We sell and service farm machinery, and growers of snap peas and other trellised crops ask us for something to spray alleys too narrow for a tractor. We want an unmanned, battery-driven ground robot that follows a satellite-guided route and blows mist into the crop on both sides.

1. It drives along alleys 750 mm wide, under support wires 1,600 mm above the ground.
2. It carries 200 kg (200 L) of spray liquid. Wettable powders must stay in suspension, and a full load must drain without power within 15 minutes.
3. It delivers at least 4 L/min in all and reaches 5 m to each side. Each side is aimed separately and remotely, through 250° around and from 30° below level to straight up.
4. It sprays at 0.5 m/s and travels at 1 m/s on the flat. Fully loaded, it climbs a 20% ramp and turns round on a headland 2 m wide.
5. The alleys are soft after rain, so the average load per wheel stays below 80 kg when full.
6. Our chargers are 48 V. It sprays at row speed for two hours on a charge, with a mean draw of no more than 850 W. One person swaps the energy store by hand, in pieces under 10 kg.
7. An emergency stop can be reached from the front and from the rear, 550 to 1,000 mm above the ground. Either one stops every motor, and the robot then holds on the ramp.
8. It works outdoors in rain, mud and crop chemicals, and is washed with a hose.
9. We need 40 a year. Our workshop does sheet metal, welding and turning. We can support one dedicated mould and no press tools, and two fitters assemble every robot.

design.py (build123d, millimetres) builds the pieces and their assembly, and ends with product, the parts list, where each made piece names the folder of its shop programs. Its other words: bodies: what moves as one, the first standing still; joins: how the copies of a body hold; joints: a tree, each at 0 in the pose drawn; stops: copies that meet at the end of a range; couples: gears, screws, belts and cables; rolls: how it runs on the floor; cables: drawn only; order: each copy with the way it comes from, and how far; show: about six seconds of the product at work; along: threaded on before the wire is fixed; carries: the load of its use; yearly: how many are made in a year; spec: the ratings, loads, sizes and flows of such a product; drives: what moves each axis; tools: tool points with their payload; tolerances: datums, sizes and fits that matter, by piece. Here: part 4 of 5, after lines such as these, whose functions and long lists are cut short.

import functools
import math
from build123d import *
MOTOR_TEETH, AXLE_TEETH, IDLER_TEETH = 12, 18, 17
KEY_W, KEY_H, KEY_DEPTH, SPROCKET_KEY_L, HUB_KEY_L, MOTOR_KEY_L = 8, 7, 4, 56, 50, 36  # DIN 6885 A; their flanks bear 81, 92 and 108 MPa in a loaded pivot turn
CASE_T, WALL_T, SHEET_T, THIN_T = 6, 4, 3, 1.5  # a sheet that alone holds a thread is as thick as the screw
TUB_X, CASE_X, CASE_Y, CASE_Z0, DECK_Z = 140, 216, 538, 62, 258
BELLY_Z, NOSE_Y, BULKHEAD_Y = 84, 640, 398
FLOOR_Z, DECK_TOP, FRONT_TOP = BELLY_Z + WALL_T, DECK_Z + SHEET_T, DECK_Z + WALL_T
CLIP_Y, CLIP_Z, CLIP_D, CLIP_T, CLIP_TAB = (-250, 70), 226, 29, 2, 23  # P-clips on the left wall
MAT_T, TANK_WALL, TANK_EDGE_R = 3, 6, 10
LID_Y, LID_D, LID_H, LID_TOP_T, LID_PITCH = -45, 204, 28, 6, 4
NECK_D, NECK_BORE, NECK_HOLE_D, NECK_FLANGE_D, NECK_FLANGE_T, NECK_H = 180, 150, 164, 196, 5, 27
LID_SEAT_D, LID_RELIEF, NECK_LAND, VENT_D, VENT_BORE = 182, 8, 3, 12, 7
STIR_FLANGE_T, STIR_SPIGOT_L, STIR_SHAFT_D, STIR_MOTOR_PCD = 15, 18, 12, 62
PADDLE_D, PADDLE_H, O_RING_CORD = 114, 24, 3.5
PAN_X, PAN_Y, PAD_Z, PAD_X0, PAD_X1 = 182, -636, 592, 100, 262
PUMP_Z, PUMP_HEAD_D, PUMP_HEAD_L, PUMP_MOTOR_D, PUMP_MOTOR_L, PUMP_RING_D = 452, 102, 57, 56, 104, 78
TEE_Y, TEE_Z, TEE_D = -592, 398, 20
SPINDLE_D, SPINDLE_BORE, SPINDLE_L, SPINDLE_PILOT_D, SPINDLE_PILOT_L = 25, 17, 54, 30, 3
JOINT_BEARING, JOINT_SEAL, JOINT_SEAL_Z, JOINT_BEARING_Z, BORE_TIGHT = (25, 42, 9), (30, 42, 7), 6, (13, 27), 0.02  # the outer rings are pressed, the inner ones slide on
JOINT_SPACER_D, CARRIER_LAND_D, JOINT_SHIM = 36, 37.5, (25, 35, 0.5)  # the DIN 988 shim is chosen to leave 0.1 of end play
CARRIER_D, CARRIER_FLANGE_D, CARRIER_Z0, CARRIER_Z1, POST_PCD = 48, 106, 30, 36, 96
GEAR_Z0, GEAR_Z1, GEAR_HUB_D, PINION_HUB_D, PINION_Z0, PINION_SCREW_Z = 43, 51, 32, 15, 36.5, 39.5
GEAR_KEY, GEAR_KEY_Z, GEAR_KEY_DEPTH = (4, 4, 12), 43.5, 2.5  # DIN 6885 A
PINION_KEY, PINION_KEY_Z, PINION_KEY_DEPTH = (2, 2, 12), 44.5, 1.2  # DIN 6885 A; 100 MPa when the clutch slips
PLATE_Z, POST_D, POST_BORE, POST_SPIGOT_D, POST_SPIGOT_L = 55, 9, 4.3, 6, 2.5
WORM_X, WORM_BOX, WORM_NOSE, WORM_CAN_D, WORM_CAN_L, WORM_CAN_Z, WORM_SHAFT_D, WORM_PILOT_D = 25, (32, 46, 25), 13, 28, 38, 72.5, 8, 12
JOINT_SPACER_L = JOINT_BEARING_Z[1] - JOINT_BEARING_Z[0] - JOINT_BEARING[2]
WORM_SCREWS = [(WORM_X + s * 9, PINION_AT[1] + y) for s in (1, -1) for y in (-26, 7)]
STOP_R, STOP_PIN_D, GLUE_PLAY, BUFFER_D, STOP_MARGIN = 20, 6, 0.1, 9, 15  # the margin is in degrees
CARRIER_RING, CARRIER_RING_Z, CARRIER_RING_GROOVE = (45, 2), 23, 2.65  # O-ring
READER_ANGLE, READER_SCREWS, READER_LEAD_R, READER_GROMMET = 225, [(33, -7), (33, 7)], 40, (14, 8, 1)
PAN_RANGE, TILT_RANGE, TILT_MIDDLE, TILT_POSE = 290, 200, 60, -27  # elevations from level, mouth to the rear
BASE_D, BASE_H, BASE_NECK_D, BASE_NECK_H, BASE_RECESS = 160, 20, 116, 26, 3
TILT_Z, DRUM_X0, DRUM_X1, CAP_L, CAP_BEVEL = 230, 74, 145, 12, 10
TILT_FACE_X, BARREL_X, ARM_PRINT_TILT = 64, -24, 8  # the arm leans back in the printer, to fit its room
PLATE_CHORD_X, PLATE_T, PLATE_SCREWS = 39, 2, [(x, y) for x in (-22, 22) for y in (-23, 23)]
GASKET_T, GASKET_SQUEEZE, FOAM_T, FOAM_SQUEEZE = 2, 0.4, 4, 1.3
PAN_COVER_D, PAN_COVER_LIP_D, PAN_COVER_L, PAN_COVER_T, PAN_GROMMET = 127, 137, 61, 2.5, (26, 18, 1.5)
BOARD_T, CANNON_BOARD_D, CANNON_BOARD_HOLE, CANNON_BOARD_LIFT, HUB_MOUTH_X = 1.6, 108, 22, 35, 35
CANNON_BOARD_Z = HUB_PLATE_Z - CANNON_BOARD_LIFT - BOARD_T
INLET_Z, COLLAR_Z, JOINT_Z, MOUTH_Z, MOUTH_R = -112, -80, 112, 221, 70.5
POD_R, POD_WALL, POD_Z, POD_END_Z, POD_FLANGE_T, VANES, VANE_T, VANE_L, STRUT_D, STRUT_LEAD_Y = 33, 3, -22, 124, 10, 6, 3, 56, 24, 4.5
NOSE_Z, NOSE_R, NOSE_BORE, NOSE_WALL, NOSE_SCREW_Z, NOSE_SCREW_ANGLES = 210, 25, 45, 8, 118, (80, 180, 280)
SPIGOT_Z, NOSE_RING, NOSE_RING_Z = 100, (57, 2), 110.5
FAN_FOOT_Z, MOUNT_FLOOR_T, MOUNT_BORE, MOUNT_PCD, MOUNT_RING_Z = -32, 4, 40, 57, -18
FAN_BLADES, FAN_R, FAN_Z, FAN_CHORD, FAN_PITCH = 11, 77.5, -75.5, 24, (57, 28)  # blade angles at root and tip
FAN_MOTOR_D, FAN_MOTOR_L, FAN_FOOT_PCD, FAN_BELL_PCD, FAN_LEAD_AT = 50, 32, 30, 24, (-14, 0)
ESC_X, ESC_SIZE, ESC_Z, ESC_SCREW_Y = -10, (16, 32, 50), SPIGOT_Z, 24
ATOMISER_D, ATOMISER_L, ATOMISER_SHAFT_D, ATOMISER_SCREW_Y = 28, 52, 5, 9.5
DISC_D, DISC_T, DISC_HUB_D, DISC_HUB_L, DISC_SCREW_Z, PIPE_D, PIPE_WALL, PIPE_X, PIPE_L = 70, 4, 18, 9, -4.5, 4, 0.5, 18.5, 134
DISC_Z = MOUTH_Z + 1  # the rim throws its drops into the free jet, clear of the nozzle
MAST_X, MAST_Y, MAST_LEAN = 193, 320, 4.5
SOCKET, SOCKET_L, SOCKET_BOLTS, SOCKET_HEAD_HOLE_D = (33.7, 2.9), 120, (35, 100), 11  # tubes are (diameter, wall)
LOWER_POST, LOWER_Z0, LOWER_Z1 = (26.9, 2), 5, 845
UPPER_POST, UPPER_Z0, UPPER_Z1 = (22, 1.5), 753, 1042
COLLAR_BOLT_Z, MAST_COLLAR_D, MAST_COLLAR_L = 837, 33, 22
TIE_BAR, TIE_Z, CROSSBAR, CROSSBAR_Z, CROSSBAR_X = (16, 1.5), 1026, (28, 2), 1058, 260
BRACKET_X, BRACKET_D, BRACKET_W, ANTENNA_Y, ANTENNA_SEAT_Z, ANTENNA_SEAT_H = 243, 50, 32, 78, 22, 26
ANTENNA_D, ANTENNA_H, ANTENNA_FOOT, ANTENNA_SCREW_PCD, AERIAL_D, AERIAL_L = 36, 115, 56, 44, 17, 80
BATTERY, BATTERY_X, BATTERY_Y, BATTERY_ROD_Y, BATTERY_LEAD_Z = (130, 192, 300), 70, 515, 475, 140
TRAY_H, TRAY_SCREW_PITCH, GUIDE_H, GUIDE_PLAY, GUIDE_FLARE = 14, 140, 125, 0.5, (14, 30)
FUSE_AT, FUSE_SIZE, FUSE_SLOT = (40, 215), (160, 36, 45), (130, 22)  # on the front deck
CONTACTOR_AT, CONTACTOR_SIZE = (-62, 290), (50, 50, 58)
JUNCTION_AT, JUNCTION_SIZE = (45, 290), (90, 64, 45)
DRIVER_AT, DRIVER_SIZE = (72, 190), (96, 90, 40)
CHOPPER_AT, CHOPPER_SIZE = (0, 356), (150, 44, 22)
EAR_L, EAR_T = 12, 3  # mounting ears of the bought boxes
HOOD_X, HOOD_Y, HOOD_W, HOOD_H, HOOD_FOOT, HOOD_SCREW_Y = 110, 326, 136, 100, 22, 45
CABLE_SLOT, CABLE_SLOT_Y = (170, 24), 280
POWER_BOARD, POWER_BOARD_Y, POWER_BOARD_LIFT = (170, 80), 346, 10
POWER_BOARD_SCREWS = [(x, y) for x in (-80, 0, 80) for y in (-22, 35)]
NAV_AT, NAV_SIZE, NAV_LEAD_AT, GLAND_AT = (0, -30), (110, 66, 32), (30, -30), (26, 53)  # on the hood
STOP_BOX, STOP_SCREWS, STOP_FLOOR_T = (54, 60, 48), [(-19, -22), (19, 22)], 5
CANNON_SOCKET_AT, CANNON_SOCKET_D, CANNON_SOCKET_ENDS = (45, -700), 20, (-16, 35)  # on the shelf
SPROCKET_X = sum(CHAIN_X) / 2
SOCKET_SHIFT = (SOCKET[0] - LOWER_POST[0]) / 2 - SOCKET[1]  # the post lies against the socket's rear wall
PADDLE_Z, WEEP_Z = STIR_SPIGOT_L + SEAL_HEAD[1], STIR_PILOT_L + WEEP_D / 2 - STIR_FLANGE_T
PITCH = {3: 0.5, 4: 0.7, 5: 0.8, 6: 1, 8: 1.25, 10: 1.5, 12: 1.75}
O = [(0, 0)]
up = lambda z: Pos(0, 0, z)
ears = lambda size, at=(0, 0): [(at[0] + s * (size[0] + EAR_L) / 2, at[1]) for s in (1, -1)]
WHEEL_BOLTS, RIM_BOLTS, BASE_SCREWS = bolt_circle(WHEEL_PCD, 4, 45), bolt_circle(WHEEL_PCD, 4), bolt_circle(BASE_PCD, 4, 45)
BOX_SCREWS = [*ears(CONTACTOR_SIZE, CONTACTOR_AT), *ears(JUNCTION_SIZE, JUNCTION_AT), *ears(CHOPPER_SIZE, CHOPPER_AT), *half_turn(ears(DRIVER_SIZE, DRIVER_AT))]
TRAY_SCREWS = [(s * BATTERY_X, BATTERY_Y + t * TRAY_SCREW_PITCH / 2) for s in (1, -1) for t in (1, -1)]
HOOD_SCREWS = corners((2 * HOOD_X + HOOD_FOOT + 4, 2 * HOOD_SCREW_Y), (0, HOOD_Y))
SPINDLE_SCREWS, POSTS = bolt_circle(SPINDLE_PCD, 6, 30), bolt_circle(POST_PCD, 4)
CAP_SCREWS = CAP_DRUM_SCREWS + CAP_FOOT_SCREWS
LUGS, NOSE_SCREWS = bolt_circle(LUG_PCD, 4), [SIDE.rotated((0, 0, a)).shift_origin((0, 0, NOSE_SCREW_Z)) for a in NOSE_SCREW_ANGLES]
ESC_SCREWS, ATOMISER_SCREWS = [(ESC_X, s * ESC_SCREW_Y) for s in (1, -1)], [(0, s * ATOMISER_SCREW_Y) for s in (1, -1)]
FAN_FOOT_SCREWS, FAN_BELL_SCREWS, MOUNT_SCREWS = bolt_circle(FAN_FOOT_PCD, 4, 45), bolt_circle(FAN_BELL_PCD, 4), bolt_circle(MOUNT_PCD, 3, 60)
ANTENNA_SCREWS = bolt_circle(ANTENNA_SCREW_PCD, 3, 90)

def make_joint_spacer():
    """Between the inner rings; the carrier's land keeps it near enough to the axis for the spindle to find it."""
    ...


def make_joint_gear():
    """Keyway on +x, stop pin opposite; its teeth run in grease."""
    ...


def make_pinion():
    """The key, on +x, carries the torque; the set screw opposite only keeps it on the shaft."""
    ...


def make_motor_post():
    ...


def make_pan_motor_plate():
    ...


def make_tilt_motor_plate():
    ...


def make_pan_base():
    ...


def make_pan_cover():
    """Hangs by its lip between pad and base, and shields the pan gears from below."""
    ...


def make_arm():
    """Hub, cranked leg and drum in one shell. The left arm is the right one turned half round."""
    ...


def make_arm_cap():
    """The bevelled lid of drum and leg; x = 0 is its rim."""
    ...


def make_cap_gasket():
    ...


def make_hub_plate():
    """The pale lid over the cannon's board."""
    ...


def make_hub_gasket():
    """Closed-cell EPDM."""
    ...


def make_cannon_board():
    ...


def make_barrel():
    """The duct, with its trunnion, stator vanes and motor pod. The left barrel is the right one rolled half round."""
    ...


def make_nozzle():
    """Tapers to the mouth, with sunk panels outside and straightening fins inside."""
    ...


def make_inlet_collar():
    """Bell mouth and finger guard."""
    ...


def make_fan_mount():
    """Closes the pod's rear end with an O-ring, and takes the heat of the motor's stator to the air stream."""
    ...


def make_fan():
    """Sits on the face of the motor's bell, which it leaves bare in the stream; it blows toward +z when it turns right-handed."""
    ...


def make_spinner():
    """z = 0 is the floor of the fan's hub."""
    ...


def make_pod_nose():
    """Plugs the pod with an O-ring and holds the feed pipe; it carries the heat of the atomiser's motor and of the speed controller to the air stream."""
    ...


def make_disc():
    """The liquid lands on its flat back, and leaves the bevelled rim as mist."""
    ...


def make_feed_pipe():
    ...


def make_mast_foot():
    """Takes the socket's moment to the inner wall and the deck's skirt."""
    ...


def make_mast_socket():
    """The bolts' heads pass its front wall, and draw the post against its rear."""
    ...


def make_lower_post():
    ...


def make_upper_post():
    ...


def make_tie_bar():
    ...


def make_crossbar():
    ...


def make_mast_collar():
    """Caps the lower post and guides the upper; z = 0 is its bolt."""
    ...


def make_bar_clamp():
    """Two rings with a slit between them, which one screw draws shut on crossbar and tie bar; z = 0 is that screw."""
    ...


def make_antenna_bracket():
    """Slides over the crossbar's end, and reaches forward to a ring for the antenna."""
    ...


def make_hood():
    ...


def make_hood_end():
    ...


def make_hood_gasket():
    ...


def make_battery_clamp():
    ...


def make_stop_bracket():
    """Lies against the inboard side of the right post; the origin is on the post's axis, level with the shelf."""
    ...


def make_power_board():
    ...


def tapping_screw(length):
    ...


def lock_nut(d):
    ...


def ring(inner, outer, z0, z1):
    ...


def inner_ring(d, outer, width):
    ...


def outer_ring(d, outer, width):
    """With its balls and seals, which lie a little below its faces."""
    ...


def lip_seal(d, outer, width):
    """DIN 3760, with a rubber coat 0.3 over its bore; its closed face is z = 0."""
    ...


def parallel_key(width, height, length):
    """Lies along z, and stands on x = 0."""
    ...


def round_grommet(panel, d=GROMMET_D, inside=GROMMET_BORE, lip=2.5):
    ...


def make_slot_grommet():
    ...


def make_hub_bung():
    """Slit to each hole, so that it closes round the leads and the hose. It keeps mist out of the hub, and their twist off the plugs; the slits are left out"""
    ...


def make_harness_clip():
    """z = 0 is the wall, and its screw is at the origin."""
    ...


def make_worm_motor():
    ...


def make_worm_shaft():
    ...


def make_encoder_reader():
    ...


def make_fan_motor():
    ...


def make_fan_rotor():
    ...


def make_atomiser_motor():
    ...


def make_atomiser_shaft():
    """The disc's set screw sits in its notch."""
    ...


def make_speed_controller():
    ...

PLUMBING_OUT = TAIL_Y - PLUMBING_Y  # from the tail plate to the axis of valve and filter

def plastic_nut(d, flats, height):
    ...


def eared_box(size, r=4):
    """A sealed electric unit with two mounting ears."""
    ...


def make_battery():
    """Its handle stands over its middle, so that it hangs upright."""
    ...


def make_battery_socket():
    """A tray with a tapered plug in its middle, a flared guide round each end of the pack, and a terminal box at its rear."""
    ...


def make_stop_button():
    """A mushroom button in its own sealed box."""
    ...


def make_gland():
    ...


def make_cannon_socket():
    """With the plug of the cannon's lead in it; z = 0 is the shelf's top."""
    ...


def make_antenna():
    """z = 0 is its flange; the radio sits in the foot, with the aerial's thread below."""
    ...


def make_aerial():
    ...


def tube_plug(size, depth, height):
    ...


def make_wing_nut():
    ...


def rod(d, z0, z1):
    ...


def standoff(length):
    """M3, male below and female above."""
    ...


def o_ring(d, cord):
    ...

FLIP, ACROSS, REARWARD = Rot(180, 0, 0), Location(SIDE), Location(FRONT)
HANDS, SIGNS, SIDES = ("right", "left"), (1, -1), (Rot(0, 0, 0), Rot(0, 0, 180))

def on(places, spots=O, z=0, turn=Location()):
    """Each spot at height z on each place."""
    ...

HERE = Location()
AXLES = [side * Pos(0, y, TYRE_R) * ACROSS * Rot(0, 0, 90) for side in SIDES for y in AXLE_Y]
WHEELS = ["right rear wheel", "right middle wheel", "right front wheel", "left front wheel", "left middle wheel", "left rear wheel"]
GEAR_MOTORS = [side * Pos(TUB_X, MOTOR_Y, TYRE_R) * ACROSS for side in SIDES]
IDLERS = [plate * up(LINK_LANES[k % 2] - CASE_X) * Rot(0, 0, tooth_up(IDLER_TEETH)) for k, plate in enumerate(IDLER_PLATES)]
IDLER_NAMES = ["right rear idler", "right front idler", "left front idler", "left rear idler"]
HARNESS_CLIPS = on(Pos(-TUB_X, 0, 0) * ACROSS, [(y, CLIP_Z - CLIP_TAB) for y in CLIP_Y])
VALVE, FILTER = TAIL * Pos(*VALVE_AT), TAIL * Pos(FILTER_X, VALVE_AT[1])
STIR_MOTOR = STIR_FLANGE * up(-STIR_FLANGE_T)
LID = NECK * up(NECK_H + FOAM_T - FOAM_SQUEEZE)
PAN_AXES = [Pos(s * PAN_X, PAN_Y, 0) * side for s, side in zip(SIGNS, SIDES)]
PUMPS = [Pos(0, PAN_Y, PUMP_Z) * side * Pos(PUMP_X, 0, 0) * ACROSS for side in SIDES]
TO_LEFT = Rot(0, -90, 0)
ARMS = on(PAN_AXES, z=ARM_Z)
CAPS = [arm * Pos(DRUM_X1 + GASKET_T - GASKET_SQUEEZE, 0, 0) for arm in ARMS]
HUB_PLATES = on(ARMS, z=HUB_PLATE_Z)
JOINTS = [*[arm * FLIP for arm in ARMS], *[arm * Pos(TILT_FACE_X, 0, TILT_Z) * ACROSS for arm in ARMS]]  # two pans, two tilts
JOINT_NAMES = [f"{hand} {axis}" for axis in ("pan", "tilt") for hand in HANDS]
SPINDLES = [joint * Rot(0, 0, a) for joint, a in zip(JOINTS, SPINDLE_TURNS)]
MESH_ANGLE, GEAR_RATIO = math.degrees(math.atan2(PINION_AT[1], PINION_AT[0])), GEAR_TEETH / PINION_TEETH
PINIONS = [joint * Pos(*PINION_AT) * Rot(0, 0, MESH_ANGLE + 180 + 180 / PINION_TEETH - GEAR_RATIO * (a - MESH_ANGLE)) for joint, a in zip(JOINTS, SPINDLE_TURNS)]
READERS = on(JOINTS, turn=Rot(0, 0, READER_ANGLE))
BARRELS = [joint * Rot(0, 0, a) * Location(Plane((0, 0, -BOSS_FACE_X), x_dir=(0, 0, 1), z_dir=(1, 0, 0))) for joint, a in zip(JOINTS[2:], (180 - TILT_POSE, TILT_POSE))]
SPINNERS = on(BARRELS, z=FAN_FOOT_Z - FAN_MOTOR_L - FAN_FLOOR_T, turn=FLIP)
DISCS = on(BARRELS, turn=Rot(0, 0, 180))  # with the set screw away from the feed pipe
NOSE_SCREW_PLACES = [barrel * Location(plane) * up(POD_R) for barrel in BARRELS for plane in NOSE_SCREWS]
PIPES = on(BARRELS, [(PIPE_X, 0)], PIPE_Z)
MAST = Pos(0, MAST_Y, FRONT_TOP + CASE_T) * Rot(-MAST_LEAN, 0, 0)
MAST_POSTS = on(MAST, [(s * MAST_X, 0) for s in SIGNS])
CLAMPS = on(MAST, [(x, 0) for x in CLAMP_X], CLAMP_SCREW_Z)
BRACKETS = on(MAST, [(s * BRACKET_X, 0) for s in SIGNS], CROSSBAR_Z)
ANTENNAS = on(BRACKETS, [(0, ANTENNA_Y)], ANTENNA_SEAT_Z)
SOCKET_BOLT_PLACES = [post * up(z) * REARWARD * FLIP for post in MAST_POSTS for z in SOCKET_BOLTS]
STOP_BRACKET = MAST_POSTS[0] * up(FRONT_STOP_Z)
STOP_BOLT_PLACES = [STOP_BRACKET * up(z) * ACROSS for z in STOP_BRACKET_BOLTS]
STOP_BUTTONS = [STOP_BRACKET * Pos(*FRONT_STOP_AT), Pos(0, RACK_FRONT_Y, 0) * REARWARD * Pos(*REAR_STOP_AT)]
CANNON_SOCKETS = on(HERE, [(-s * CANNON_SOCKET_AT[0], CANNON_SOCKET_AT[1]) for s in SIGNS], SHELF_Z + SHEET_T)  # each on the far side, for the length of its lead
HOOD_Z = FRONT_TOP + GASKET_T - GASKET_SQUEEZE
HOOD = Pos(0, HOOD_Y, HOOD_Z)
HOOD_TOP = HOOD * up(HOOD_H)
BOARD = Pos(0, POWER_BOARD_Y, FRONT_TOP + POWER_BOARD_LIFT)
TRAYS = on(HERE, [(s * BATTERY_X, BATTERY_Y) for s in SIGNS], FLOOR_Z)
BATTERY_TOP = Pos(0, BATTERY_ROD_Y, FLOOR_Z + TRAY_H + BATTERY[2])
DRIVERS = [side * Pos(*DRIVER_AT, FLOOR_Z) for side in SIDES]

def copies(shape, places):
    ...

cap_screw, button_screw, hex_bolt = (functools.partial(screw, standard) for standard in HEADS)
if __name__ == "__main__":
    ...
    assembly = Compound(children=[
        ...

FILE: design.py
        *copies(outer_ring(*JOINT_BEARING), [joint * up(z) for joint in JOINTS for z in JOINT_BEARING_Z]),  # Joint bearing outer ring
        *copies(inner_ring(*JOINT_BEARING), [joint * up(z) for joint in JOINTS for z in JOINT_BEARING_Z]),  # Joint bearing inner ring
        *copies(make_joint_spacer(), on(JOINTS, z=JOINT_BEARING_Z[1] - JOINT_SPACER_L)),  # Joint spacer
        *copies(ring(*JOINT_SHIM[:2], 0, JOINT_SHIM[2]), on(JOINTS, z=CARRIER_Z1)),  # Joint shim
        *copies(lip_seal(*JOINT_SEAL), on(JOINTS, z=JOINT_SEAL_Z)),  # Joint seal
        *copies(make_joint_gear(), SPINDLES),  # Joint gear
        *copies(parallel_key(*GEAR_KEY), on(SPINDLES, [(SPINDLE_D / 2 - GEAR_KEY_DEPTH, 0)], GEAR_KEY_Z)),  # Gear key
        *copies(rod(STOP_PIN_D, 0, 14), on(SPINDLES, [(-STOP_R, 0)], GEAR_Z0 + 0.5)),  # Stop pin
        *copies(ring(STOP_PIN_D - 0.4, BUFFER_D, 0, 5), on(SPINDLES, [(-STOP_R, 0)], GEAR_Z1 + 1.5)),  # Stop buffer
        *copies(ring(GEAR_HUB_D + 0.1, 44, 0, 3), on(SPINDLES, z=GEAR_Z0 - 3)),  # Encoder ring
        *copies(make_encoder_reader(), READERS),  # Encoder head
        *copies(cap_screw(3, 10), on(READERS, READER_SCREWS, CARRIER_Z1 + 5.5)),  # Encoder screw
        *copies(make_motor_post(), on(JOINTS, POSTS)),  # Motor post
        *copies(make_pan_motor_plate(), on(JOINTS[:2], z=PLATE_Z)),  # Pan motor plate
        *copies(make_tilt_motor_plate(), on(JOINTS[2:], z=PLATE_Z)),  # Tilt motor plate
        *copies(round_grommet(SHEET_T, *READER_GROMMET), on(READERS, [(READER_LEAD_R, 0)], PLATE_Z)),  # Encoder grommet
        *copies(cap_screw(4, 35), on(JOINTS, POSTS, PLATE_Z + SHEET_T)),  # Motor plate screw
        *copies(make_worm_motor(), JOINTS),  # Aiming motor
        *copies(make_worm_shaft(), PINIONS),  # Aiming motor shaft
        *copies(button_screw(3, 8), on(JOINTS, WORM_SCREWS, PLATE_Z, FLIP)),  # Aiming motor screw
        *copies(make_pinion(), PINIONS),  # Pinion
        *copies(parallel_key(*PINION_KEY), on(PINIONS, [(WORM_SHAFT_D / 2 - PINION_KEY_DEPTH, 0)], PINION_KEY_Z)),  # Pinion key
        *copies(rod(3, -4, 0), on(PINIONS, [(-PINION_HUB_D / 2, 0)], PINION_SCREW_Z, TO_LEFT)),  # Pinion set screw
        # gimbals
        *copies(make_pan_base(), on(PAN_AXES, z=PAD_Z)),  # Pan base
        *copies(button_screw(6, 30), on(PAN_AXES, BASE_SCREWS, PAD_Z + BASE_H)),  # Base screw
        *copies(make_pan_cover(), on(PAN_AXES, z=PAD_Z)),  # Pan cover
        *copies(round_grommet(PAN_COVER_T, *PAN_GROMMET), on(PAN_AXES, z=PAD_Z + BASE_RECESS - PAN_COVER_L)),  # Pan cover grommet
        *copies(make_arm(), on(ARMS, turn=Rot(0, ARM_PRINT_TILT, 0))),  # Arm
        *copies(make_hub_bung(), ARMS),  # Hub bung
        *copies(make_cap_gasket(), on(ARMS, [(DRUM_X1, 0)])),  # Cap gasket
        *copies(make_arm_cap(), CAPS),  # Arm cap
        *copies(tapping_screw(13), on([cap * ACROSS for cap in CAPS], CAP_SCREWS, 3)),  # Cap screw
        *copies(ring(3, 4, -6, 0), on(ARMS, PLATE_SCREWS, CANNON_BOARD_Z)),  # Board insert
        *copies(make_cannon_board(), on(ARMS, z=CANNON_BOARD_Z)),  # Cannon board
        *copies(standoff(CANNON_BOARD_LIFT), on(ARMS, PLATE_SCREWS, CANNON_BOARD_Z + BOARD_T)),  # Hub standoff
        *copies(make_hub_gasket(), on(HUB_PLATES, z=-FOAM_T)),  # Hub gasket
        *copies(make_hub_plate(), HUB_PLATES),  # Hub plate
        *copies(cap_screw(3, 8), on(HUB_PLATES, PLATE_SCREWS, PLATE_T)),  # Hub plate screw
        # barrels
        *copies(make_barrel(), BARRELS),  # Barrel
        *copies(make_nozzle(), BARRELS),  # Nozzle
        *copies(make_inlet_collar(), BARRELS),  # Inlet collar
        *copies(tapping_screw(16), on(BARRELS, LUGS, JOINT_Z + 6)),  # Nozzle screw
        *copies(tapping_screw(16), on(BARRELS, LUGS, COLLAR_Z - 6, FLIP)),  # Collar screw
        *copies(ring(3, 4, -6, 0), on(BARRELS, MOUNT_SCREWS, POD_Z, FLIP)),  # Pod insert
        *copies(make_fan_mount(), BARRELS),  # Fan motor mount
        *copies(o_ring(*CARRIER_RING), on(BARRELS, z=MOUNT_RING_Z + CARRIER_RING_GROOVE / 2)),  # Mount O-ring
        *copies(cap_screw(3, 16), on(BARRELS, MOUNT_SCREWS, FAN_FOOT_Z, FLIP)),  # Mount screw
        *copies(make_fan_motor(), BARRELS),  # Fan motor stator
        *copies(make_fan_rotor(), BARRELS),  # Fan motor rotor
        *copies(cap_screw(4, 10), on(BARRELS, FAN_FOOT_SCREWS, FAN_FOOT_Z + MOUNT_FLOOR_T)),  # Fan motor screw
        *copies(make_fan(), BARRELS),  # Fan
        *copies(cap_screw(3, 8), on(SPINNERS, FAN_BELL_SCREWS)),  # Fan screw
        *copies(make_spinner(), SPINNERS),  # Spinner
        *copies(cap_screw(4, 12), on(SPINNERS, z=14)),  # Spinner screw
        *copies(make_speed_controller(), BARRELS),  # Speed controller
        *copies(cap_screw(3, 8), on(BARRELS, ESC_SCREWS, ESC_Z - EAR_T, FLIP)),  # Speed controller screw
        *copies(make_pod_nose(), BARRELS),  # Pod nose
        *copies(o_ring(*NOSE_RING), on(BARRELS, z=NOSE_RING_Z + CARRIER_RING_GROOVE / 2)),  # Nose O-ring
        *copies(button_screw(3, 8), NOSE_SCREW_PLACES),  # Pod nose screw
        *copies(make_atomiser_motor(), BARRELS),  # Atomiser motor
        *copies(make_atomiser_shaft(), DISCS),  # Atomiser shaft
        *copies(button_screw(3, 8), on(BARRELS, ATOMISER_SCREWS, NOSE_Z)),  # Atomiser screw
        *copies(make_feed_pipe(), PIPES),  # Feed pipe
        *copies(make_disc(), on(DISCS, z=DISC_Z)),  # Atomiser disc
        *copies(rod(3, -6, 0), on(DISCS, [(ATOMISER_SHAFT_D / 2 - 0.5 + 6, 0)], DISC_Z + DISC_SCREW_Z, ACROSS)),  # Disc set screw
        # mast
        *copies(make_mast_foot(), [Pos(0, MAST_Y, FRONT_TOP) * side * Pos(MAST_X, 0, 0) for side in SIDES]),  # Mast foot
        *copies(make_mast_socket(), on(MAST_POSTS, [(0, SOCKET_SHIFT)])),  # Mast socket
        *copies(make_lower_post(), MAST_POSTS),  # Lower post
        *copies(cap_screw(6, 40), on(SOCKET_BOLT_PLACES, z=LOWER_POST[0] / 2)),  # Socket bolt
        *copies(lock_nut(6), on(SOCKET_BOLT_PLACES, z=SOCKET_SHIFT - SOCKET[0] / 2, turn=FLIP)),  # Socket nut
        *copies(make_upper_post(), MAST_POSTS),  # Upper post
        *copies(make_mast_collar(), on(MAST_POSTS, z=COLLAR_BOLT_Z)),  # Mast collar
        *copies(button_screw(4, 40), on(on(MAST_POSTS, z=COLLAR_BOLT_Z, turn=REARWARD), z=MAST_COLLAR_D / 2 + 0.5)),  # Mast collar bolt
        MAST * up(TIE_Z) * ACROSS * make_tie_bar(),  # Tie bar-1
        *copies(button_screw(4, 30), on(on(MAST_POSTS, z=TIE_Z, turn=REARWARD), z=UPPER_POST[0] / 2)),  # Tie bar bolt
        MAST * up(CROSSBAR_Z) * ACROSS * make_crossbar(),  # Crossbar-1
        *copies(tube_plug(CROSSBAR, 10, 9), [MAST * up(CROSSBAR_Z) * side * ACROSS * up(CROSSBAR_X) for side in SIDES]),  # Crossbar plug
        *copies(tube_plug(TIE_BAR, 8, 1.5), [MAST * up(TIE_Z) * side * ACROSS * up(MAST_X + UPPER_POST[0] / 2) for side in SIDES]),  # Tie bar plug
        *copies(make_bar_clamp(), CLAMPS),  # Bar clamp
        *copies(button_screw(4, 35), on(on(CLAMPS, turn=REARWARD), z=CROSSBAR[0] / 2)),  # Clamp bolt
        *copies(make_antenna_bracket(), BRACKETS),  # Antenna bracket
        *copies(cap_screw(4, 45), on(BRACKETS, z=BRACKET_D / 2 - 6)),  # Bracket bolt
        *copies(lock_nut(4), [*on(on(MAST_POSTS, z=COLLAR_BOLT_Z, turn=REARWARD * FLIP), z=MAST_COLLAR_D / 2 + 0.5), *on(on(CLAMPS, turn=REARWARD * FLIP), z=CROSSBAR[0] / 2), *on(BRACKETS, z=6 - BRACKET_D / 2, turn=FLIP), *on(on(MAST_POSTS, z=TIE_Z, turn=REARWARD * FLIP), z=UPPER_POST[0] / 2)]),  # Mast nut
        *copies(make_antenna(), ANTENNAS),  # Antenna
        *copies(tapping_screw(13), on(ANTENNAS, ANTENNA_SCREWS, 3)),  # Antenna screw
        *copies(make_aerial(), on(ANTENNAS, z=-ANTENNA_FOOT)),  # Aerial
        # electrics
        Pos(*FUSE_AT, FRONT_TOP) * eared_box(FUSE_SIZE),  # Fuse block-1
        *copies(cap_screw(4, 8), on(HERE, ears(FUSE_SIZE, FUSE_AT), FRONT_TOP + EAR_T)),  # Fuse block screw
        *copies(make_harness_clip(), HARNESS_CLIPS),  # Harness clip
        *copies(button_screw(4, 8), on(HARNESS_CLIPS, z=CLIP_T)),  # Harness clip screw
        Pos(*CONTACTOR_AT, FLOOR_Z) * eared_box(CONTACTOR_SIZE, 22),  # Contactor-1
        Pos(*JUNCTION_AT, FLOOR_Z) * eared_box(JUNCTION_SIZE),  # Junction box-1
        Pos(*CHOPPER_AT, FLOOR_Z) * eared_box(CHOPPER_SIZE),  # Brake chopper-1
        *copies(eared_box(DRIVER_SIZE), DRIVERS),  # Traction driver
        *copies(make_battery_socket(), TRAYS),  # Battery socket
        *copies(cap_screw(4, 8), on(HERE, BOX_SCREWS + TRAY_SCREWS, FLOOR_Z + EAR_T)),  # Floor screw
        *copies(make_battery(), on(TRAYS, z=TRAY_H)),  # Battery
        BATTERY_TOP * up(18) * rod(6, -345, 0),  # Battery rod-1
        Pos(0, BATTERY_ROD_Y, BELLY_Z) * FLIP * lock_nut(6),  # Battery rod nut-1
        BATTERY_TOP * make_battery_clamp(),  # Battery clamp-1
        BATTERY_TOP * up(SHEET_T) * make_wing_nut(),  # Wing nut-1
        Pos(0, CABLE_SLOT_Y, DECK_Z) * make_slot_grommet(),  # Deck grommet-1
        *copies(standoff(POWER_BOARD_LIFT), on(BOARD, POWER_BOARD_SCREWS, -POWER_BOARD_LIFT)),  # Board standoff
        BOARD * make_power_board(),  # Power board-1
        *copies(button_screw(3, 8), on(BOARD, POWER_BOARD_SCREWS, BOARD_T)),  # Board screw
        up(FRONT_TOP) * make_hood_gasket(),  # Hood gasket-1
        HOOD * make_hood(),  # Hood-1
        *copies(make_hood_end(), [HOOD * side * Pos(HOOD_X, 0, 0) for side in SIDES]),  # Hood end
        *copies(cap_screw(4, 8), on(HERE, HOOD_SCREWS, HOOD_Z + THIN_T)),  # Hood screw
        HOOD_TOP * Pos(*NAV_AT) * eared_box(NAV_SIZE, 8),  # Navigation controller-1
        *copies(cap_screw(4, 12), on(HOOD_TOP, ears(NAV_SIZE, NAV_AT), EAR_T)),  # Controller screw
        *copies(lock_nut(4), on(HOOD_TOP, ears(NAV_SIZE, NAV_AT), -THIN_T, FLIP)),  # Controller nut
        HOOD_TOP * Pos(*GLAND_AT) * make_gland(),  # Hood gland-1
        HOOD_TOP * Pos(*GLAND_AT, -THIN_T) * FLIP * plastic_nut(12, 17, 5),  # Hood gland nut-1
        STOP_BRACKET * make_stop_bracket(),  # Stop bracket-1
        *copies(cap_screw(6, 40), on(STOP_BOLT_PLACES, z=LOWER_POST[0] / 2)),  # Stop bracket bolt
        *copies(lock_nut(6), on(STOP_BOLT_PLACES, z=-LOWER_POST[0] / 2 - SHEET_T, turn=FLIP)),  # Stop bracket nut
        *copies(make_stop_button(), STOP_BUTTONS),  # Emergency stop button
        *copies(cap_screw(4, 16), on(STOP_BUTTONS, STOP_SCREWS, STOP_FLOOR_T)),  # Stop button screw
        *copies(lock_nut(4), [place for button, t in zip(STOP_BUTTONS, (SHEET_T, WALL_T)) for place in on(button, STOP_SCREWS, -t, FLIP)]),  # Stop button nut
        *copies(make_cannon_socket(), CANNON_SOCKETS),  # Cannon socket
        *copies(plastic_nut(CANNON_SOCKET_D, 25, 6), on(CANNON_SOCKETS, z=-SHEET_T, turn=FLIP)),  # Cannon socket nut
    ])


# ================================================================ product
def made(folder, material, finish, **more):
    return {"folder": folder, "material": material, "finish": finish, **more}


def bought(name, finish=None, material=None, grams=None, **more):
    return {"bought": name, **{k: v for k, v in (("finish", finish), ("material", material), ("grams", grams)) if v}, **more}


def thread(d, spots, z0, z1, male=False, pitch=None):
    return [{"male": male, "d": d, "pitch": pitch or PITCH[d], "from": [u, v, z0], "to": [u, v, z1]} for u, v in spots]


def of(name, k=0, each=1):
    """The copies of a piece that belong to unit k, if each unit has that many."""
    return [f"{name}-{k * each + i + 1}" for i in range(each)]


one = lambda name, k=0: f"{name}-{k + 1}"
point = lambda place, *p: [round(v, 3) for v in (place * Pos(*p)).position]
heading = lambda place, *d: [round(v, 6) for v in (place * Pos(*(d or (0, 0, 1)))).position - place.position]
back = lambda way: [-v for v in way]
STEEL, ALUMINIUM, STAINLESS, NYLON, EPDM = "mild steel S235", "aluminium 6061-T6", "stainless steel 304", "PA12", "rubber EPDM"
BLACK, SLATE, DARK, WHITE, ZINC = "#1b1d22 paint", "#343a46 plastic", "#1d1f24 plastic", "#f1f2f0 plastic", "zinc steel"
TRACTION = "brushless right-angle gear motor, 86 N m at 100 rpm, 115 rpm at most, 48 V 1000 W, planetary gearbox 30:1, Hall encoder, spring-applied brake 5 N m"
IDLER = "idler sprocket ISO 606 10B-1, 17 hardened teeth, on a sealed ball bearing 16 x 40 x 18.3"
AIMING = "self-locking worm gear motor 12 V 10 W, gearbox 500:1, 16 rpm, 1.8 N m, with a 3.2 N m slip clutch and suppression capacitors"
PUMP = "reversible peristaltic pump 2.4 L/min, 48 V 60 W gear motor 15:1 with Hall encoder and suppression"
STIRRER = "planetary gear motor 48 V 40 W, gearbox 14:1, 220 rpm, sealed to IP66, stainless shaft, with Hall encoder and suppression"
FAN_MOTOR = "brushless outrunner motor 5020, 48 V 350 W 8000 rpm, sealed, with Hall sensors"
ATOMISER = "brushless motor 2852, 48 V 170 W 16000 rpm, sealed, with Hall sensors"  # flinging 2.4 L/min off the rim at 59 m/s takes 137 W
THREE_WAY_VALVE = "polypropylene three-way valve, bottom entry, with 19 mm barbs for tank and drain and a 13 mm barb"

PIECES = {
    **{name: made(name.lower().replace(" ", "_"), STEEL, BLACK) for name in ("Belly", "Belly hatch", "Motor hatch", "Stop bracket", "Inner wall", "Jack lug", "Outer wall", "Bulkhead", "Nose", "Tail plate", "Case cover", "Tensioner plate", "Deck", "Front deck", "Mast foot", "Rack front", "Rack back", "Shelf", "Cannon pad", "Gusset", "Pump cheek", "Ledge", "Perforated cover", "Mast socket", "Hood", "Hood end")},
    **{name: made(name.lower().replace(" ", "_"), STEEL, ZINC) for name in ("Bearing housing", "Bearing spacer", "Battery clamp", "Pan motor plate", "Tilt motor plate")},
    **{name: made(name.lower().replace(" ", "_"), NYLON, SLATE) for name in ("Arm", "Arm cap", "Barrel", "Nozzle", "Inlet collar", "Antenna bracket", "Bar clamp")},
    **{name: made(name.lower().replace(" ", "_"), NYLON, DARK) for name in ("Pan cover", "Fan", "Spinner", "Paddle", "Mast collar")},
    **{name: made(name.lower().replace(" ", "_"), STAINLESS, "stainless steel") for name in ("Lower post", "Upper post", "Tie bar", "Feed pipe")},
    **{name: made(name.lower().replace(" ", "_"), EPDM, "black rubber") for name in ("Tank mat", "Cap gasket", "Hood gasket")},
    "Hub gasket": made("hub_gasket", "foam", "black rubber"),
    "Lid gasket": made("lid_gasket", "foam", "black rubber"),
    "Pod nose": made("pod_nose", ALUMINIUM, "#1d1f24 anodised"),
    "Fan motor mount": made("fan_motor_mount", ALUMINIUM, "#1d1f24 anodised"),
    **{name: made(name.lower().replace(" ", "_"), "steel C45", ZINC) for name in ("Axle", "Tensioner pin", "Long tensioner pin")},
    "Wheel hub": made("wheel_hub", "steel C45", "blackened steel"),
    "End washer": made("end_washer", STEEL, "blackened steel"),
    "Rim half": made("rim_half", "steel DC01", "#dfe3d3 paint"),
    "Tank": made("tank", "HDPE", WHITE),
    "Filler neck": made("filler_neck", "HDPE", WHITE, threads=thread(NECK_D, O, NECK_FLANGE_T + 6, NECK_H, True, LID_PITCH)),
    "Lid": made("lid", "HDPE", WHITE, threads=thread(NECK_D, O, LID_TOP_T - LID_H, -LID_RELIEF, False, LID_PITCH)),
    "Agitator ring": made("agitator_ring", "HDPE", WHITE),
    "Agitator flange": made("agitator_flange", "acetal (POM)", DARK),
    "Spindle": made("spindle", "stainless steel 303", "stainless steel"),
    "Bearing carrier": made("bearing_carrier", ALUMINIUM, "aluminium"),
    "Joint gear": made("joint_gear", "steel C45", "blackened steel"),
    "Pinion": made("pinion", "steel C45", "blackened steel"),
    "Joint spacer": made("joint_spacer", ALUMINIUM, "aluminium"),
    "Motor post": made("motor_post", ALUMINIUM, "aluminium"),
    "Pan base": made("pan_base", ALUMINIUM, "#24272e paint"),
    "Hub plate": made("hub_plate", "aluminium 5052-H32", "#dcdad0 paint"),
    "Atomiser disc": made("atomiser_disc", "acetal (POM)", DARK),
    "Crossbar": made("crossbar", "aluminium 6063-T6", "#2b3040 paint"),
    "Cannon board": made("cannon_board", "FR4", "green"),
    "Power board": made("power_board", "FR4", "green"),
    **{name: bought(size) for size, names in {  # screws that a nylon-insert nut locks, and plain standard parts
        "ISO4762 M4x12": ("Controller screw",), "ISO4762 M4x16": ("Stop button screw",), "ISO4762 M4x45": ("Bracket bolt",), "ISO4762 M6x12": ("Rim bolt",), "ISO4762 M6x40": ("Socket bolt", "Stop bracket bolt"),
        "ISO7380 M4x30": ("Tie bar bolt",), "ISO7380 M4x35": ("Clamp bolt",), "ISO7380 M4x40": ("Mast collar bolt",), "ROD M6x345": ("Battery rod",),
        "ISO10511 M4": ("Mast nut", "Controller nut", "Stop button nut"), "ISO7040 M6": ("Socket nut", "Stop bracket nut", "Battery rod nut", "Rim nut"), "CLINCH M6": ("Clinch nut",), "ISO7089 M6": ("Traction motor washer",),
        "INSERT M3x6": ("Board insert", "Pod insert"), "INSERT M4x8": ("Joint insert",), "INSERT M5x10": ("Ring insert",), "GLAND M12": ("Hood gland",),
        "BEARING 6205": ("Axle bearing outer ring", "Axle bearing inner ring"),
    }.items() for name in names},
    **{name: bought(f"{size}, thread lock") for size, names in {
        "ISO4026 M3x4": ("Pinion set screw",), "ISO4762 M3x10": ("Encoder screw",), "ISO4762 M4x8": ("Floor screw", "Hood screw", "Fuse block screw"), "ISO4762 M4x12": ("Spindle screw",), "ISO4762 M4x35": ("Motor plate screw",),
        "ISO4762 M5x10": ("Plumbing screw",), "ISO4762 M5x16": ("Agitator motor screw",), "ISO4762 M5x25": ("Flange screw",), "ISO4762 M6x16": ("Housing screw",), "ISO4017 M6x20": ("Traction motor screw",),
        "ISO4017 M12x25 10.9": ("Tensioner screw",), "ISO4017 M6x16": ("Jack screw",), "ISO4017 M10x16": ("Wheel bolt",),
        "ISO7380 M3x8": ("Aiming motor screw", "Board screw"), "ISO7380 M4x6": ("Perforated cover screw",), "ISO7380 M4x8": ("Hatch screw", "Harness clip screw"),
        "ISO7380 M6x10": ("Case cover screw", "Rack screw"), "ISO7380 M6x12": ("Deck screw",), "ISO7380 M6x30": ("Base screw",), "ISO7380 M8x20": ("Tank screw",),
    }.items() for name in names},
    **{name: bought(f"{size} A4, thread lock", "stainless steel") for size, names in {  # wetted by the spray
        "ISO4762 M3x8": ("Fan screw", "Speed controller screw"), "ISO4762 M3x16": ("Mount screw",), "ISO4762 M4x10": ("Fan motor screw",), "ISO4762 M4x12": ("Spinner screw",), "ISO4762 M5x12": ("Paddle screw",), "ISO7380 M3x8": ("Atomiser screw", "Pod nose screw"), "ISO4026 M3x6": ("Disc set screw",),
    }.items() for name in names},
    **{name: bought(f"TAPPING 2.9x{length} A4", "#3a3d42 paint") for length, names in {13: ("Cap screw", "Antenna screw"), 16: ("Nozzle screw", "Collar screw")}.items() for name in names},
    "Wing nut": bought("DIN315 M6, with a nylon insert"),
    "Stop pin": bought("ISO 8734 hardened dowel pin 6 x 14", "steel", "bearing steel 100Cr6"),
    "Deck shim": bought("slotted shim 20 x 24 for M6, chosen from 1 to 3 thick", "blackened steel", "steel"),
    "Oil port plug": bought("blanking grommet for a 20 mm hole in a 6 mm panel, NBR", "black rubber", "rubber NBR"),
    "Axle bolt": bought("ISO4017 M10x20, thread lock", "blackened steel"),
    "Hub plate screw": bought("ISO4762 M3x8, self-sealing, thread lock", "blackened steel"),
    "Tank washer": bought("DIN 6340 thick washer 8.4 x 23 x 4", ZINC, "steel"),
    "Bearing circlip": bought("spiral retaining ring for a 52 mm bore, 53.5 x 3 x 0.8", "blackened steel", "spring steel", flexible=True),
    "Shaft circlip": bought("DIN 471 retaining ring 25 x 1.2", "blackened steel", "spring steel", flexible=True),
    "Idler circlip": bought("DIN 471 retaining ring 16 x 1", "blackened steel", "spring steel", flexible=True),
    "Axle seal": bought("DIN 3760 shaft seal 30 x 52 x 7, NBR", "black rubber", "rubber NBR", 20),
    "Joint seal": bought("DIN 3760 shaft seal 30 x 42 x 7, FKM", "black rubber", "rubber FKM", 9),
    "Agitator seal": bought("mechanical seal seat 26 x 8 for a 12 mm shaft, silicon carbide in an FKM cup", "black rubber", "rubber FKM", 9),
    "Agitator seal head": bought("mechanical seal head 12 x 24, silicon carbide on a sprung FKM bellows, 17 long free and 13 fitted", "black rubber", "rubber FKM", 14),
    "Slinger": bought("slinger ring 30 x 3 for a 12 mm shaft, FKM", "black rubber", "rubber FKM"),
    "Flange O-ring": bought("O-ring 114 x 3.5, FKM", "black rubber", "rubber FKM"),
    **{f"{name} O-ring": bought(f"O-ring {d} x {cord}, FKM", "black rubber", "rubber FKM") for name, (d, cord) in (("Carrier", CARRIER_RING), ("Mount", CARRIER_RING), ("Nose", NOSE_RING))},
    "Breather": bought("snap-in two-way tank breather with splash baffles, for a 12 mm hole", "#e8e9e6 plastic", "TPE"),
    "Hub bung": bought("slit four-hole sealing insert for a 20 mm hole, for 7, 6, 3.5 and 3 mm, EPDM", "black rubber", EPDM),
    "Check valve": bought("anti-drip check valve 0.3 bar, 10 mm barb to a 4 mm nipple", DARK, "PP"),
    "Outlet hose": bought("EPDM hose 10 x 14, 32 long, with two stainless ear clips", "#2d3a4a rubber", EPDM),
    "Tank hose end": bought("EPDM hose 19 x 25 with a stainless worm-drive clip", "#2d3a4a rubber", EPDM),
    **{f"{name} hose end": bought(f"EPDM hose {size} with a stainless ear clip", "#2d3a4a rubber", EPDM) for name, size in (("Suction", "13 x 18"), ("Pump", "10 x 14"), ("Delivery", "3.5 x 6"))},
    "Harness clip": bought("P-clip for a 25 mm bundle", DARK, "PA6"),
    **{name: bought(f"DIN 6885 A parallel key 8 x 7 x {length}", "steel", "steel C45") for name, length in (("Sprocket key", SPROCKET_KEY_L), ("Hub key", HUB_KEY_L), ("Motor key", MOTOR_KEY_L))},
    "Gear key": bought("DIN 6885 A parallel key 4 x 4 x 12", "steel", "steel C45"),
    "Pinion key": bought("DIN 6885 A parallel key 2 x 2 x 12", "steel", "steel C45"),
    "Joint shim": bought("DIN 988 shim ring 25 x 35, chosen from 0.1 to 1 thick", "steel", "steel"),
    **{f"Joint bearing {name} ring": bought("deep groove ball bearing 6905-2RS C3, 25 x 42 x 9", "steel", "bearing steel 100Cr6", grams) for name, grams in (("outer", 28), ("inner", 14))},
    "Motor sprocket": bought(f"sprocket ISO 606 10B-1, {MOTOR_TEETH} hardened teeth, 25 mm H7 bore with keyway", "blackened steel", "steel C45"),
    "Wheel sprocket": bought(f"double sprocket for two single chains ISO 606 10B-1, {AXLE_TEETH} hardened teeth, 25 mm H7 bore with keyway", "blackened steel", "steel C45"),
    "Idler sprocket": bought(IDLER, "blackened steel", "steel C45"),
    "Idler inner ring": bought(IDLER, "steel", "bearing steel 100Cr6"),
    "Drive chain": bought("roller chain ISO 606 10B-1, 36 links", "blackened steel", "steel", 540),
    "Link chain": bought("roller chain ISO 606 10B-1, 60 links", "blackened steel", "steel", 900),
    "Tyre": bought("pneumatic tyre 4.10/3.50-6, 4 ply, with inner tube", "#35302c rubber", "rubber NR", 1700),
    "Traction motor": bought(TRACTION, "#2a2c30 paint", "aluminium", 8800),
    "Traction motor shaft": bought(TRACTION, "steel", "steel", 450),
    "Aiming motor": bought(AIMING, ZINC, "steel", 200, threads=thread(3, WORM_SCREWS, PLATE_Z + SHEET_T, PLATE_Z + SHEET_T + 7)),
    "Aiming motor shaft": bought(AIMING, "steel", "steel", 10),
    "Stop buffer": bought("rubber sleeve 5.6 x 9 x 5, NBR", "black rubber", "rubber NBR"),
    "Encoder ring": bought("magnet ring 32 x 44 x 3 for an off-axis absolute encoder", "#4a4038 plastic", "ferrite", 9),
    "Encoder head": bought("absolute magnetic encoder read head 5 V, 14 bit, PWM output", DARK, "PBT-GF30", 5),
    "Fan motor stator": bought(FAN_MOTOR, "#23252a paint", "aluminium", 190, threads=thread(4, FAN_FOOT_SCREWS, FAN_FOOT_Z, FAN_FOOT_Z - 7)),
    "Fan motor rotor": bought(FAN_MOTOR, "#23252a paint", "steel", 130, threads=thread(3, FAN_BELL_SCREWS, FAN_FOOT_Z - FAN_MOTOR_L, FAN_FOOT_Z - FAN_MOTOR_L + 6) + thread(4, O, FAN_FOOT_Z - FAN_MOTOR_L - 12, FAN_FOOT_Z - FAN_MOTOR_L - 2)),
    "Atomiser motor": bought(ATOMISER, "#23252a paint", "aluminium", 150, threads=thread(3, ATOMISER_SCREWS, NOSE_Z - POD_WALL, NOSE_Z - POD_WALL - 6)),
    "Atomiser shaft": bought(ATOMISER, "stainless steel", STAINLESS, 9),
    "Speed controller": bought("potted two-channel brushless speed controller 48 V, 15 A and 10 A", "aluminium", "aluminium", 60),
    "Pump": bought(PUMP, DARK, "PA6-GF30", 1500),
    "Pump rotor": bought(PUMP, "#c9a52c plastic", "acetal (POM)", 90),
    "Agitator motor": bought(STIRRER, "#23252a paint", "steel", 700),
    "Agitator shaft": bought(STIRRER, "stainless steel", "stainless steel 316", 80, threads=thread(5, O, STIR_FLANGE_T + PADDLE_Z + PADDLE_H, STIR_FLANGE_T + PADDLE_Z + PADDLE_H - 12)),
    "Tank boss": bought("spin-weld boss with a blind M8 brass insert", WHITE, "HDPE", 22, threads=thread(8, O, -MAT_T, 12)),
    "Tank outlet": bought("spin-weld tank outlet with a 19 mm barb", WHITE, "HDPE"),
    "Level sensor": bought("spin-weld hydrostatic level sensor 5 V, 0 to 10 kPa", DARK, "HDPE", 40),
    "Level gauge": bought("weld-on polyethylene level scale 14 x 2, graduated every 20 mm", "#5d6668 plastic", "HDPE"),
    "Strainer": bought("basket strainer for a 150 mm filler neck", DARK, "PP"),
    "Shut-off valve": bought(THREE_WAY_VALVE, DARK, "PP"),
    "Valve lever": bought(THREE_WAY_VALVE, "#8e1f28 plastic", "PP"),
    "Line filter": bought("suction line filter, 50 mesh, with 13 mm barbs", DARK, "PP"),
    "Tee": bought("bulkhead tee, 13 mm barb to two 10 mm barbs", DARK, "PP", threads=thread(TEE_D, O, 0, -14, True, 1.5)),
    "Tee nut": bought("lock nut M20 x 1.5", DARK, "PP", threads=thread(TEE_D, O, 0, 7, False, 1.5)),
    "Grommet": bought("grommet 44 x 36 for a 3 mm panel", "black rubber", EPDM),

    "Encoder grommet": bought("grommet 14 x 8 for a 3 mm panel", "black rubber", EPDM),
    "Pan cover grommet": bought("grommet 26 x 18 for a 2.5 mm panel", "black rubber", EPDM),
    "Tail grommet": bought("grommet 44 x 36 for a 6 mm panel", "black rubber", EPDM),
    "Deck grommet": bought("oval grommet 170 x 24 for a 4 mm panel", "black rubber", EPDM),
    **{name: bought(f"hexagon standoff M3 x {length}, male and female", ZINC, "steel", threads=thread(3, O, 0, -6, True) + thread(3, O, length, length - 7)) for name, length in (("Hub standoff", CANNON_BOARD_LIFT), ("Board standoff", POWER_BOARD_LIFT))},
    "Crossbar plug": bought("domed, ribbed tube plug for 28 x 2 tube", SLATE, "TPE"),
    "Tie bar plug": bought("flat, ribbed tube plug for 16 x 1.5 tube", "#c8cacc plastic", "TPE"),
    "Antenna": bought("RTK GNSS helical antenna with a 2.4 GHz radio in its foot, 12 V", SLATE, "ASA", 120, threads=thread(10, O, -ANTENNA_FOOT, 10 - ANTENNA_FOOT, False, 1)),
    "Aerial": bought("2.4 GHz stub aerial", DARK, "ASA", 20, threads=thread(10, O, 0, 8, True, 1)),
    "Battery": bought("lithium-ion battery pack 48 V 20 Ah (960 Wh) for parallel use, 80 A out and 20 A in at one port, with protection, thermistor and on-off button", "#3a3d42 plastic", "PC-ABS V0", 7100),
    "Battery socket": bought("battery dock with flared guides and a keyed 80 A plug", DARK, "PA6-GF30 V0", 750),
    "Brake chopper": bought("brake chopper for a 48 V bus, on at 57 V, with a 4 ohm resistor in an aluminium case and a thermal cut-out", "aluminium", "aluminium", 350),
    "Fuse block": bought("through-panel fuse block 58 V with a 125 A main fuse, a 5 A logic fuse, a minus bar, a sealed lid and a base seal", DARK, "PA6-GF30 V0", 320),
    "Contactor": bought("sealed contactor 48 V 150 A, 12 V 4 W coil, with precharge", DARK, "PBT-GF30 V0", 430),
    "Junction box": bought("48 V 150 A junction box with branch fuses and a CAN hub", DARK, "PA6-GF30 V0", 380),
    "Traction driver": bought("sealed brushless motor driver 48 V, 30 A, 60 A peak, four-quadrant, with CAN and a brake output", "aluminium", "aluminium", 620),
    "Navigation controller": bought("RTK navigation controller 12 V 8 W with inertial unit and CAN, IP67, with a base seal", "#3a3d42 paint", "aluminium", 420),
    "Emergency stop button": bought("emergency stop button 40 mm in an IP66 box with a cable gland, twist to release, two break contacts 6 A", "#c0281e plastic", "PC V0", 150),
    "Hood gland nut": bought("lock nut M12 x 1.5", DARK, "PA6", threads=thread(12, O, 0, 5, False, 1.5)),
    "Cannon socket": bought("keyed IP67 panel socket M20 with its cable plug, 2 x 20 A and 2 signal contacts", DARK, "PA6 V0", 45, threads=thread(CANNON_SOCKET_D, O, 0, CANNON_SOCKET_ENDS[0], True, 1.5)),
    "Cannon socket nut": bought("panel nut M20 x 1.5", DARK, "PA6", threads=thread(CANNON_SOCKET_D, O, 0, 6, False, 1.5)),
}

# ---------------------------------------------------------------- what moves as one
gather = lambda k, **counts: [copy for name, each in counts.items() for copy in of(name.replace("_", " "), k, each)]
joint_rotor = lambda j: gather(j, Spindle=1, Spindle_screw=6, Joint_insert=6, Joint_bearing_inner_ring=2, Joint_spacer=1, Joint_shim=1, Joint_gear=1, Gear_key=1, Stop_pin=1, Stop_buffer=1, Encoder_ring=1, Shaft_circlip=1)
joint_stator = lambda j: of("Carrier O-ring", j) + gather(j, Bearing_carrier=1, Joint_bearing_outer_ring=2, Joint_seal=1, Encoder_head=1, Encoder_screw=2, Encoder_grommet=1, Motor_post=4, Motor_plate_screw=4, Aiming_motor=1, Aiming_motor_screw=4)
plate_of = lambda j: one(("Pan motor plate", "Tilt motor plate")[j // 2], j % 2)
drum_inserts = lambda c: of("Joint insert", 6 + c, 4)
BODIES = {"frame": ["Belly-1"], "agitator": ["Agitator shaft-1", "Agitator seal head-1", "Slinger-1", "Paddle-1", "Paddle screw-1"], "valve lever": ["Valve lever-1"], "lid": ["Lid-1", "Lid gasket-1", "Breather-1"]}
for k, wheel in enumerate(WHEELS):
    BODIES[wheel] = gather(k, Axle=1, Axle_bearing_inner_ring=2, Bearing_spacer=2, Wheel_sprocket=1, Sprocket_key=1, Hub_key=1, Wheel_hub=1, End_washer=2, Axle_bolt=2, Rim_half=2, Tyre=1, Rim_bolt=4, Rim_nut=4, Wheel_bolt=4)
for k, name in enumerate(IDLER_NAMES):
    BODIES[name] = of("Idler sprocket", k)
for c, hand in enumerate(HANDS):
    BODIES[f"{hand} motor shaft"] = gather(c, Traction_motor_shaft=1, Motor_key=1, Motor_sprocket=1) + of("Shaft circlip", 4 + c)
    BODIES[f"{hand} pump rotor"] = of("Pump rotor", c)
    BODIES[f"{hand} arm"] = gather(c, Arm=1, Hub_bung=1, Cap_gasket=1, Arm_cap=1, Cap_screw=len(CAP_SCREWS), Board_insert=4, Cannon_board=1, Hub_standoff=4, Hub_gasket=1, Hub_plate=1, Hub_plate_screw=4, Tilt_motor_plate=1) + joint_rotor(c) + joint_stator(2 + c) + drum_inserts(c)
    BODIES[f"{hand} barrel"] = gather(c, Barrel=1, Pod_insert=3, Fan_motor_mount=1, Mount_screw=3, Nozzle=1, Inlet_collar=1, Nozzle_screw=4, Collar_screw=4, Fan_motor_stator=1, Fan_motor_screw=4, Speed_controller=1, Speed_controller_screw=2, Pod_nose=1, Pod_nose_screw=3, Atomiser_motor=1, Atomiser_screw=2, Feed_pipe=1) + of("Mount O-ring", c) + of("Nose O-ring", c) + of("Delivery hose end", 2 + c) + joint_rotor(2 + c)
    BODIES[f"{hand} fan"] = gather(c, Fan_motor_rotor=1, Fan=1, Fan_screw=4, Spinner=1, Spinner_screw=1)
    BODIES[f"{hand} disc"] = gather(c, Atomiser_shaft=1, Atomiser_disc=1, Disc_set_screw=1)
for j, name in enumerate(JOINT_NAMES):
    BODIES[f"{name} pinion"] = gather(j, Aiming_motor_shaft=1, Pinion=1, Pinion_key=1, Pinion_set_screw=1)

# ---------------------------------------------------------------- joins
JOINS = [["Bulkhead-1", "Belly-1", "weld"], ["Nose-1", "Belly-1", "weld"], ["Tail plate-1", "Belly-1", "weld"], ["Shelf-1", "Rack front-1", "weld"], ["Shelf-1", "Rack back-1", "weld"], ["Ledge-1", "Rack front-1", "weld"], ["Ledge-2", "Rack back-1", "weld"]]  # MAG fillets
JOINS += [[fitting, "Tank-1", "weld"] for fitting in (*of("Tank boss", 0, 6), "Tank outlet-1", "Level sensor-1", "Filler neck-1", "Agitator ring-1")]  # polyethylene, spun in by friction
JOINS += [["Strainer-1", "Filler neck-1", "rests"], ["Lid gasket-1", "Lid-1", "snap"], ["Breather-1", "Lid-1", "snap"]]
JOINS += [["Level gauge-1", "Tank-1", "weld"]]  # by hot air
JOINS += [["Agitator seal-1", "Agitator flange-1", "press"], ["Agitator seal head-1", "Agitator shaft-1", "press"], ["Slinger-1", "Agitator shaft-1", "press"]]
JOINS += [[grommet, panel, "snap"] for grommet, panel in (("Grommet-1", "Bulkhead-1"), ("Grommet-2", "Bulkhead-1"), ("Grommet-3", "Shelf-1"), ("Tail grommet-1", "Tail plate-1"), ("Deck grommet-1", "Front deck-1"))]
JOINS += [[clamp, bar, "clamp"] for clamp in of("Bar clamp", 0, 3) for bar in ("Crossbar-1", "Tie bar-1")]
INSERTS = [(insert, "Agitator ring-1") for insert in of("Ring insert", 0, 6)]
HOSE_ENDS = list(zip(of("Tank hose end", 0, 2) + of("Suction hose end", 0, 4), ("Tank outlet-1", "Shut-off valve-1", "Shut-off valve-1", "Line filter-1", "Line filter-1", "Tee-1")))
for c in (0, 1):
    JOINS += [[one(a, c), b, "weld"] for a, others in (
        ("Inner wall", ("Belly-1", one("Outer wall", c), one("Jack lug", c), "Bulkhead-1", "Tail plate-1")), ("Outer wall", ("Tail plate-1", "Nose-1")), ("Mast foot", ("Front deck-1", one("Mast socket", c))), ("Hood end", ("Hood-1",)),
        ("Cannon pad", ("Rack front-1", "Rack back-1")), ("Gusset", ("Rack front-1", "Shelf-1")), ("Pump cheek", ("Shelf-1", "Rack front-1", "Rack back-1")),
    ) for b in others]
    JOINS += [[nut, one("Cannon pad", c), "press"] for nut in of("Clinch nut", c, 4)]  # the sheet flows into the nut's undercut
    JOINS += [[one("Feed pipe", c), one("Pod nose", c), "glue"], [one("Hub bung", c), one("Arm", c), "press"], [one("Pan cover grommet", c), one("Pan cover", c), "snap"], [one("Crossbar plug", c), "Crossbar-1", "press"], [one("Tie bar plug", c), "Tie bar-1", "press"]]
    INSERTS += [(insert, one("Arm", c)) for insert in of("Joint insert", c, 6) + drum_inserts(c) + of("Board insert", c, 4)] + [(insert, one("Barrel", c)) for insert in of("Joint insert", 2 + c, 6) + of("Pod insert", c, 3)]
    HOSE_ENDS += [(one("Pump hose end", c), "Tee-1"), (one("Pump hose end", 2 + c), one("Pump", c)), (one("Outlet hose", c), one("Pump", c)), (one("Outlet hose", c), one("Check valve", c)), (one("Delivery hose end", c), one("Check valve", c)), (one("Delivery hose end", 2 + c), one("Feed pipe", c))]
JOINS += [[*pair, "press"] for pair in INSERTS]  # knurled, and melted in with a hot tip
JOINS += [[*pair, "press"] for pair in HOSE_ENDS]  # pushed on, then the clip is drawn shut
for k in range(6):
    JOINS += [[one("Axle bearing inner ring", 2 * k), one("Axle", k), "press"], [one("Axle seal", k), one("Bearing housing", 2 * k), "press"]]
    JOINS += [[one("Tyre", k), rim, "press"] for rim in of("Rim half", k, 2)]  # the inner tube's air presses the beads on
for j in range(4):
    JOINS += [[race, one("Bearing carrier", j), "press"] for race in of("Joint bearing outer ring", j, 2)]
    JOINS += [[one(a, j), one(b, j), how] for a, b, how in (("Joint seal", "Bearing carrier", "press"), ("Stop pin", "Joint gear", "glue"), ("Stop buffer", "Stop pin", "press"), ("Encoder ring", "Joint gear", "glue"))]
    JOINS += [[one("Encoder grommet", j), plate_of(j), "snap"]]


# ---------------------------------------------------------------- joints and drives
def hinge(name, base, moves, at, axis, **more):
    return {"name": name, "type": "hinge", "on": base, "moves": moves, "at": at, "axis": axis, **more}


def drive(joint, fixed, moving, rated, peak, speed, **more):
    return {"joint": joint, "by": [fixed, moving], "rated": rated, "peak": peak, "speed": speed, **more}


FORWARD_SPIN, UP, DOWN = [-1, 0, 0], [0, 0, 1], [0, 0, -1]
HINGES = [hinge(wheel, "frame", wheel, point(axle, 0, 0, SPROCKET_X), FORWARD_SPIN) for wheel, axle in zip(WHEELS, AXLES)]
HINGES += [hinge(name, "frame", name, point(idler, 0, 0, 0), FORWARD_SPIN) for name, idler in zip(IDLER_NAMES, IDLERS)]
HINGES += [
    hinge("agitator", "frame", "agitator", point(STIR_MOTOR, 0, 0, 0), UP),
    hinge("valve", "frame", "valve lever", point(VALVE, 0, 0, PLUMBING_OUT), [0, 1, 0], range=[0, 180], holds_by=["Valve lever-1", "Shut-off valve-1"]),
    {"name": "lid", "type": "screw", "on": "frame", "moves": "lid", "at": point(LID, 0, 0, 0), "axis": UP, "pitch": LID_PITCH, "range": [0, 1800], "comes_out": True},
]
DRIVES, COUPLES = [drive("agitator", "Agitator motor-1", "Agitator shaft-1", 1.4, 4, 1320)], []
for c, hand in enumerate(HANDS):
    driven = WHEELS[3 * c]
    HINGES += [
        hinge(f"{hand} motor shaft", "frame", f"{hand} motor shaft", point(GEAR_MOTORS[c], 0, 0, 0), FORWARD_SPIN),
        hinge(f"{hand} pump", "frame", f"{hand} pump rotor", point(PUMPS[c], 0, 0, PUMP_HEAD_L), heading(PUMPS[c])),
        hinge(f"{hand} pan", "frame", f"{hand} arm", point(ARMS[c], 0, 0, -20), UP, range=[-PAN_RANGE / 2, PAN_RANGE / 2]),  # turned inward together the nozzles can meet; the controller keeps them apart
        hinge(f"{hand} tilt", f"{hand} arm", f"{hand} barrel", point(JOINTS[2 + c], 0, 0, 20), [-1, 0, 0], range=[TILT_MIDDLE - TILT_POSE + s * TILT_RANGE / 2 for s in (-1, 1)]),
        hinge(f"{hand} pan pinion", "frame", f"{hand} pan pinion", point(PINIONS[c], 0, 0, PLATE_Z), UP),
        hinge(f"{hand} tilt pinion", f"{hand} arm", f"{hand} tilt pinion", point(PINIONS[2 + c], 0, 0, PLATE_Z), [-1, 0, 0]),
        hinge(f"{hand} fan", f"{hand} barrel", f"{hand} fan", point(BARRELS[c], 0, 0, FAN_Z), heading(BARRELS[c])),
        hinge(f"{hand} atomiser", f"{hand} barrel", f"{hand} disc", point(BARRELS[c], 0, 0, NOSE_Z), heading(BARRELS[c])),
    ]
    COUPLES.append({"follows": f"{hand} motor shaft", "drive": driven, "between": [one("Motor sprocket", c), one("Wheel sprocket", 3 * c)], "belt": one("Drive chain", c)})
    for k, chain in ((3 * c, 2 * c), (3 * c + 1, 2 * c + 1)):
        followers = ((WHEELS[k + 1], one("Wheel sprocket", k + 1)), (IDLER_NAMES[chain], one("Idler sprocket", chain)))
        COUPLES += [{"follows": name, "drive": WHEELS[k], "between": [copy, one("Wheel sprocket", k)], "belt": one("Link chain", chain)} for name, copy in followers]
    DRIVES += [
        drive(driven, one("Traction motor", c), one("Traction motor shaft", c), 126, 250, 458, brake=True),  # 86 N m x 18 / 12 x 0.98; 1.2 m/s; a loaded 20% climb takes 92, a pivot turn 160 to 190 for seconds
        drive(f"{hand} pump", one("Pump", c), one("Pump rotor", c), 2, 5, 1200),
        drive(f"{hand} fan", one("Fan motor stator", c), one("Fan motor rotor", c), 0.4, 1, 48000),
        drive(f"{hand} atomiser", one("Atomiser motor", c), one("Atomiser shaft", c), 0.1, 0.25, 96000),
    ]
for j, name in enumerate(JOINT_NAMES):
    COUPLES.append({"follows": f"{name} pinion", "drive": name, "ratio": -GEAR_RATIO, "between": [one("Pinion", j), one("Joint gear", j)]})
    DRIVES.append(drive(name, one("Aiming motor", j), one("Aiming motor shaft", j), 5.1, 9, 32))  # 1.8 N m x 3 x 0.95; the worm holds the aim, and the clutch slips at the peak


# ---------------------------------------------------------------- order of assembly
def put(names, way=None, travel=0, **more):
    return {"put": [names] if isinstance(names, str) else names, **({"from": list(way), "travel": travel} if way else {}), **more}
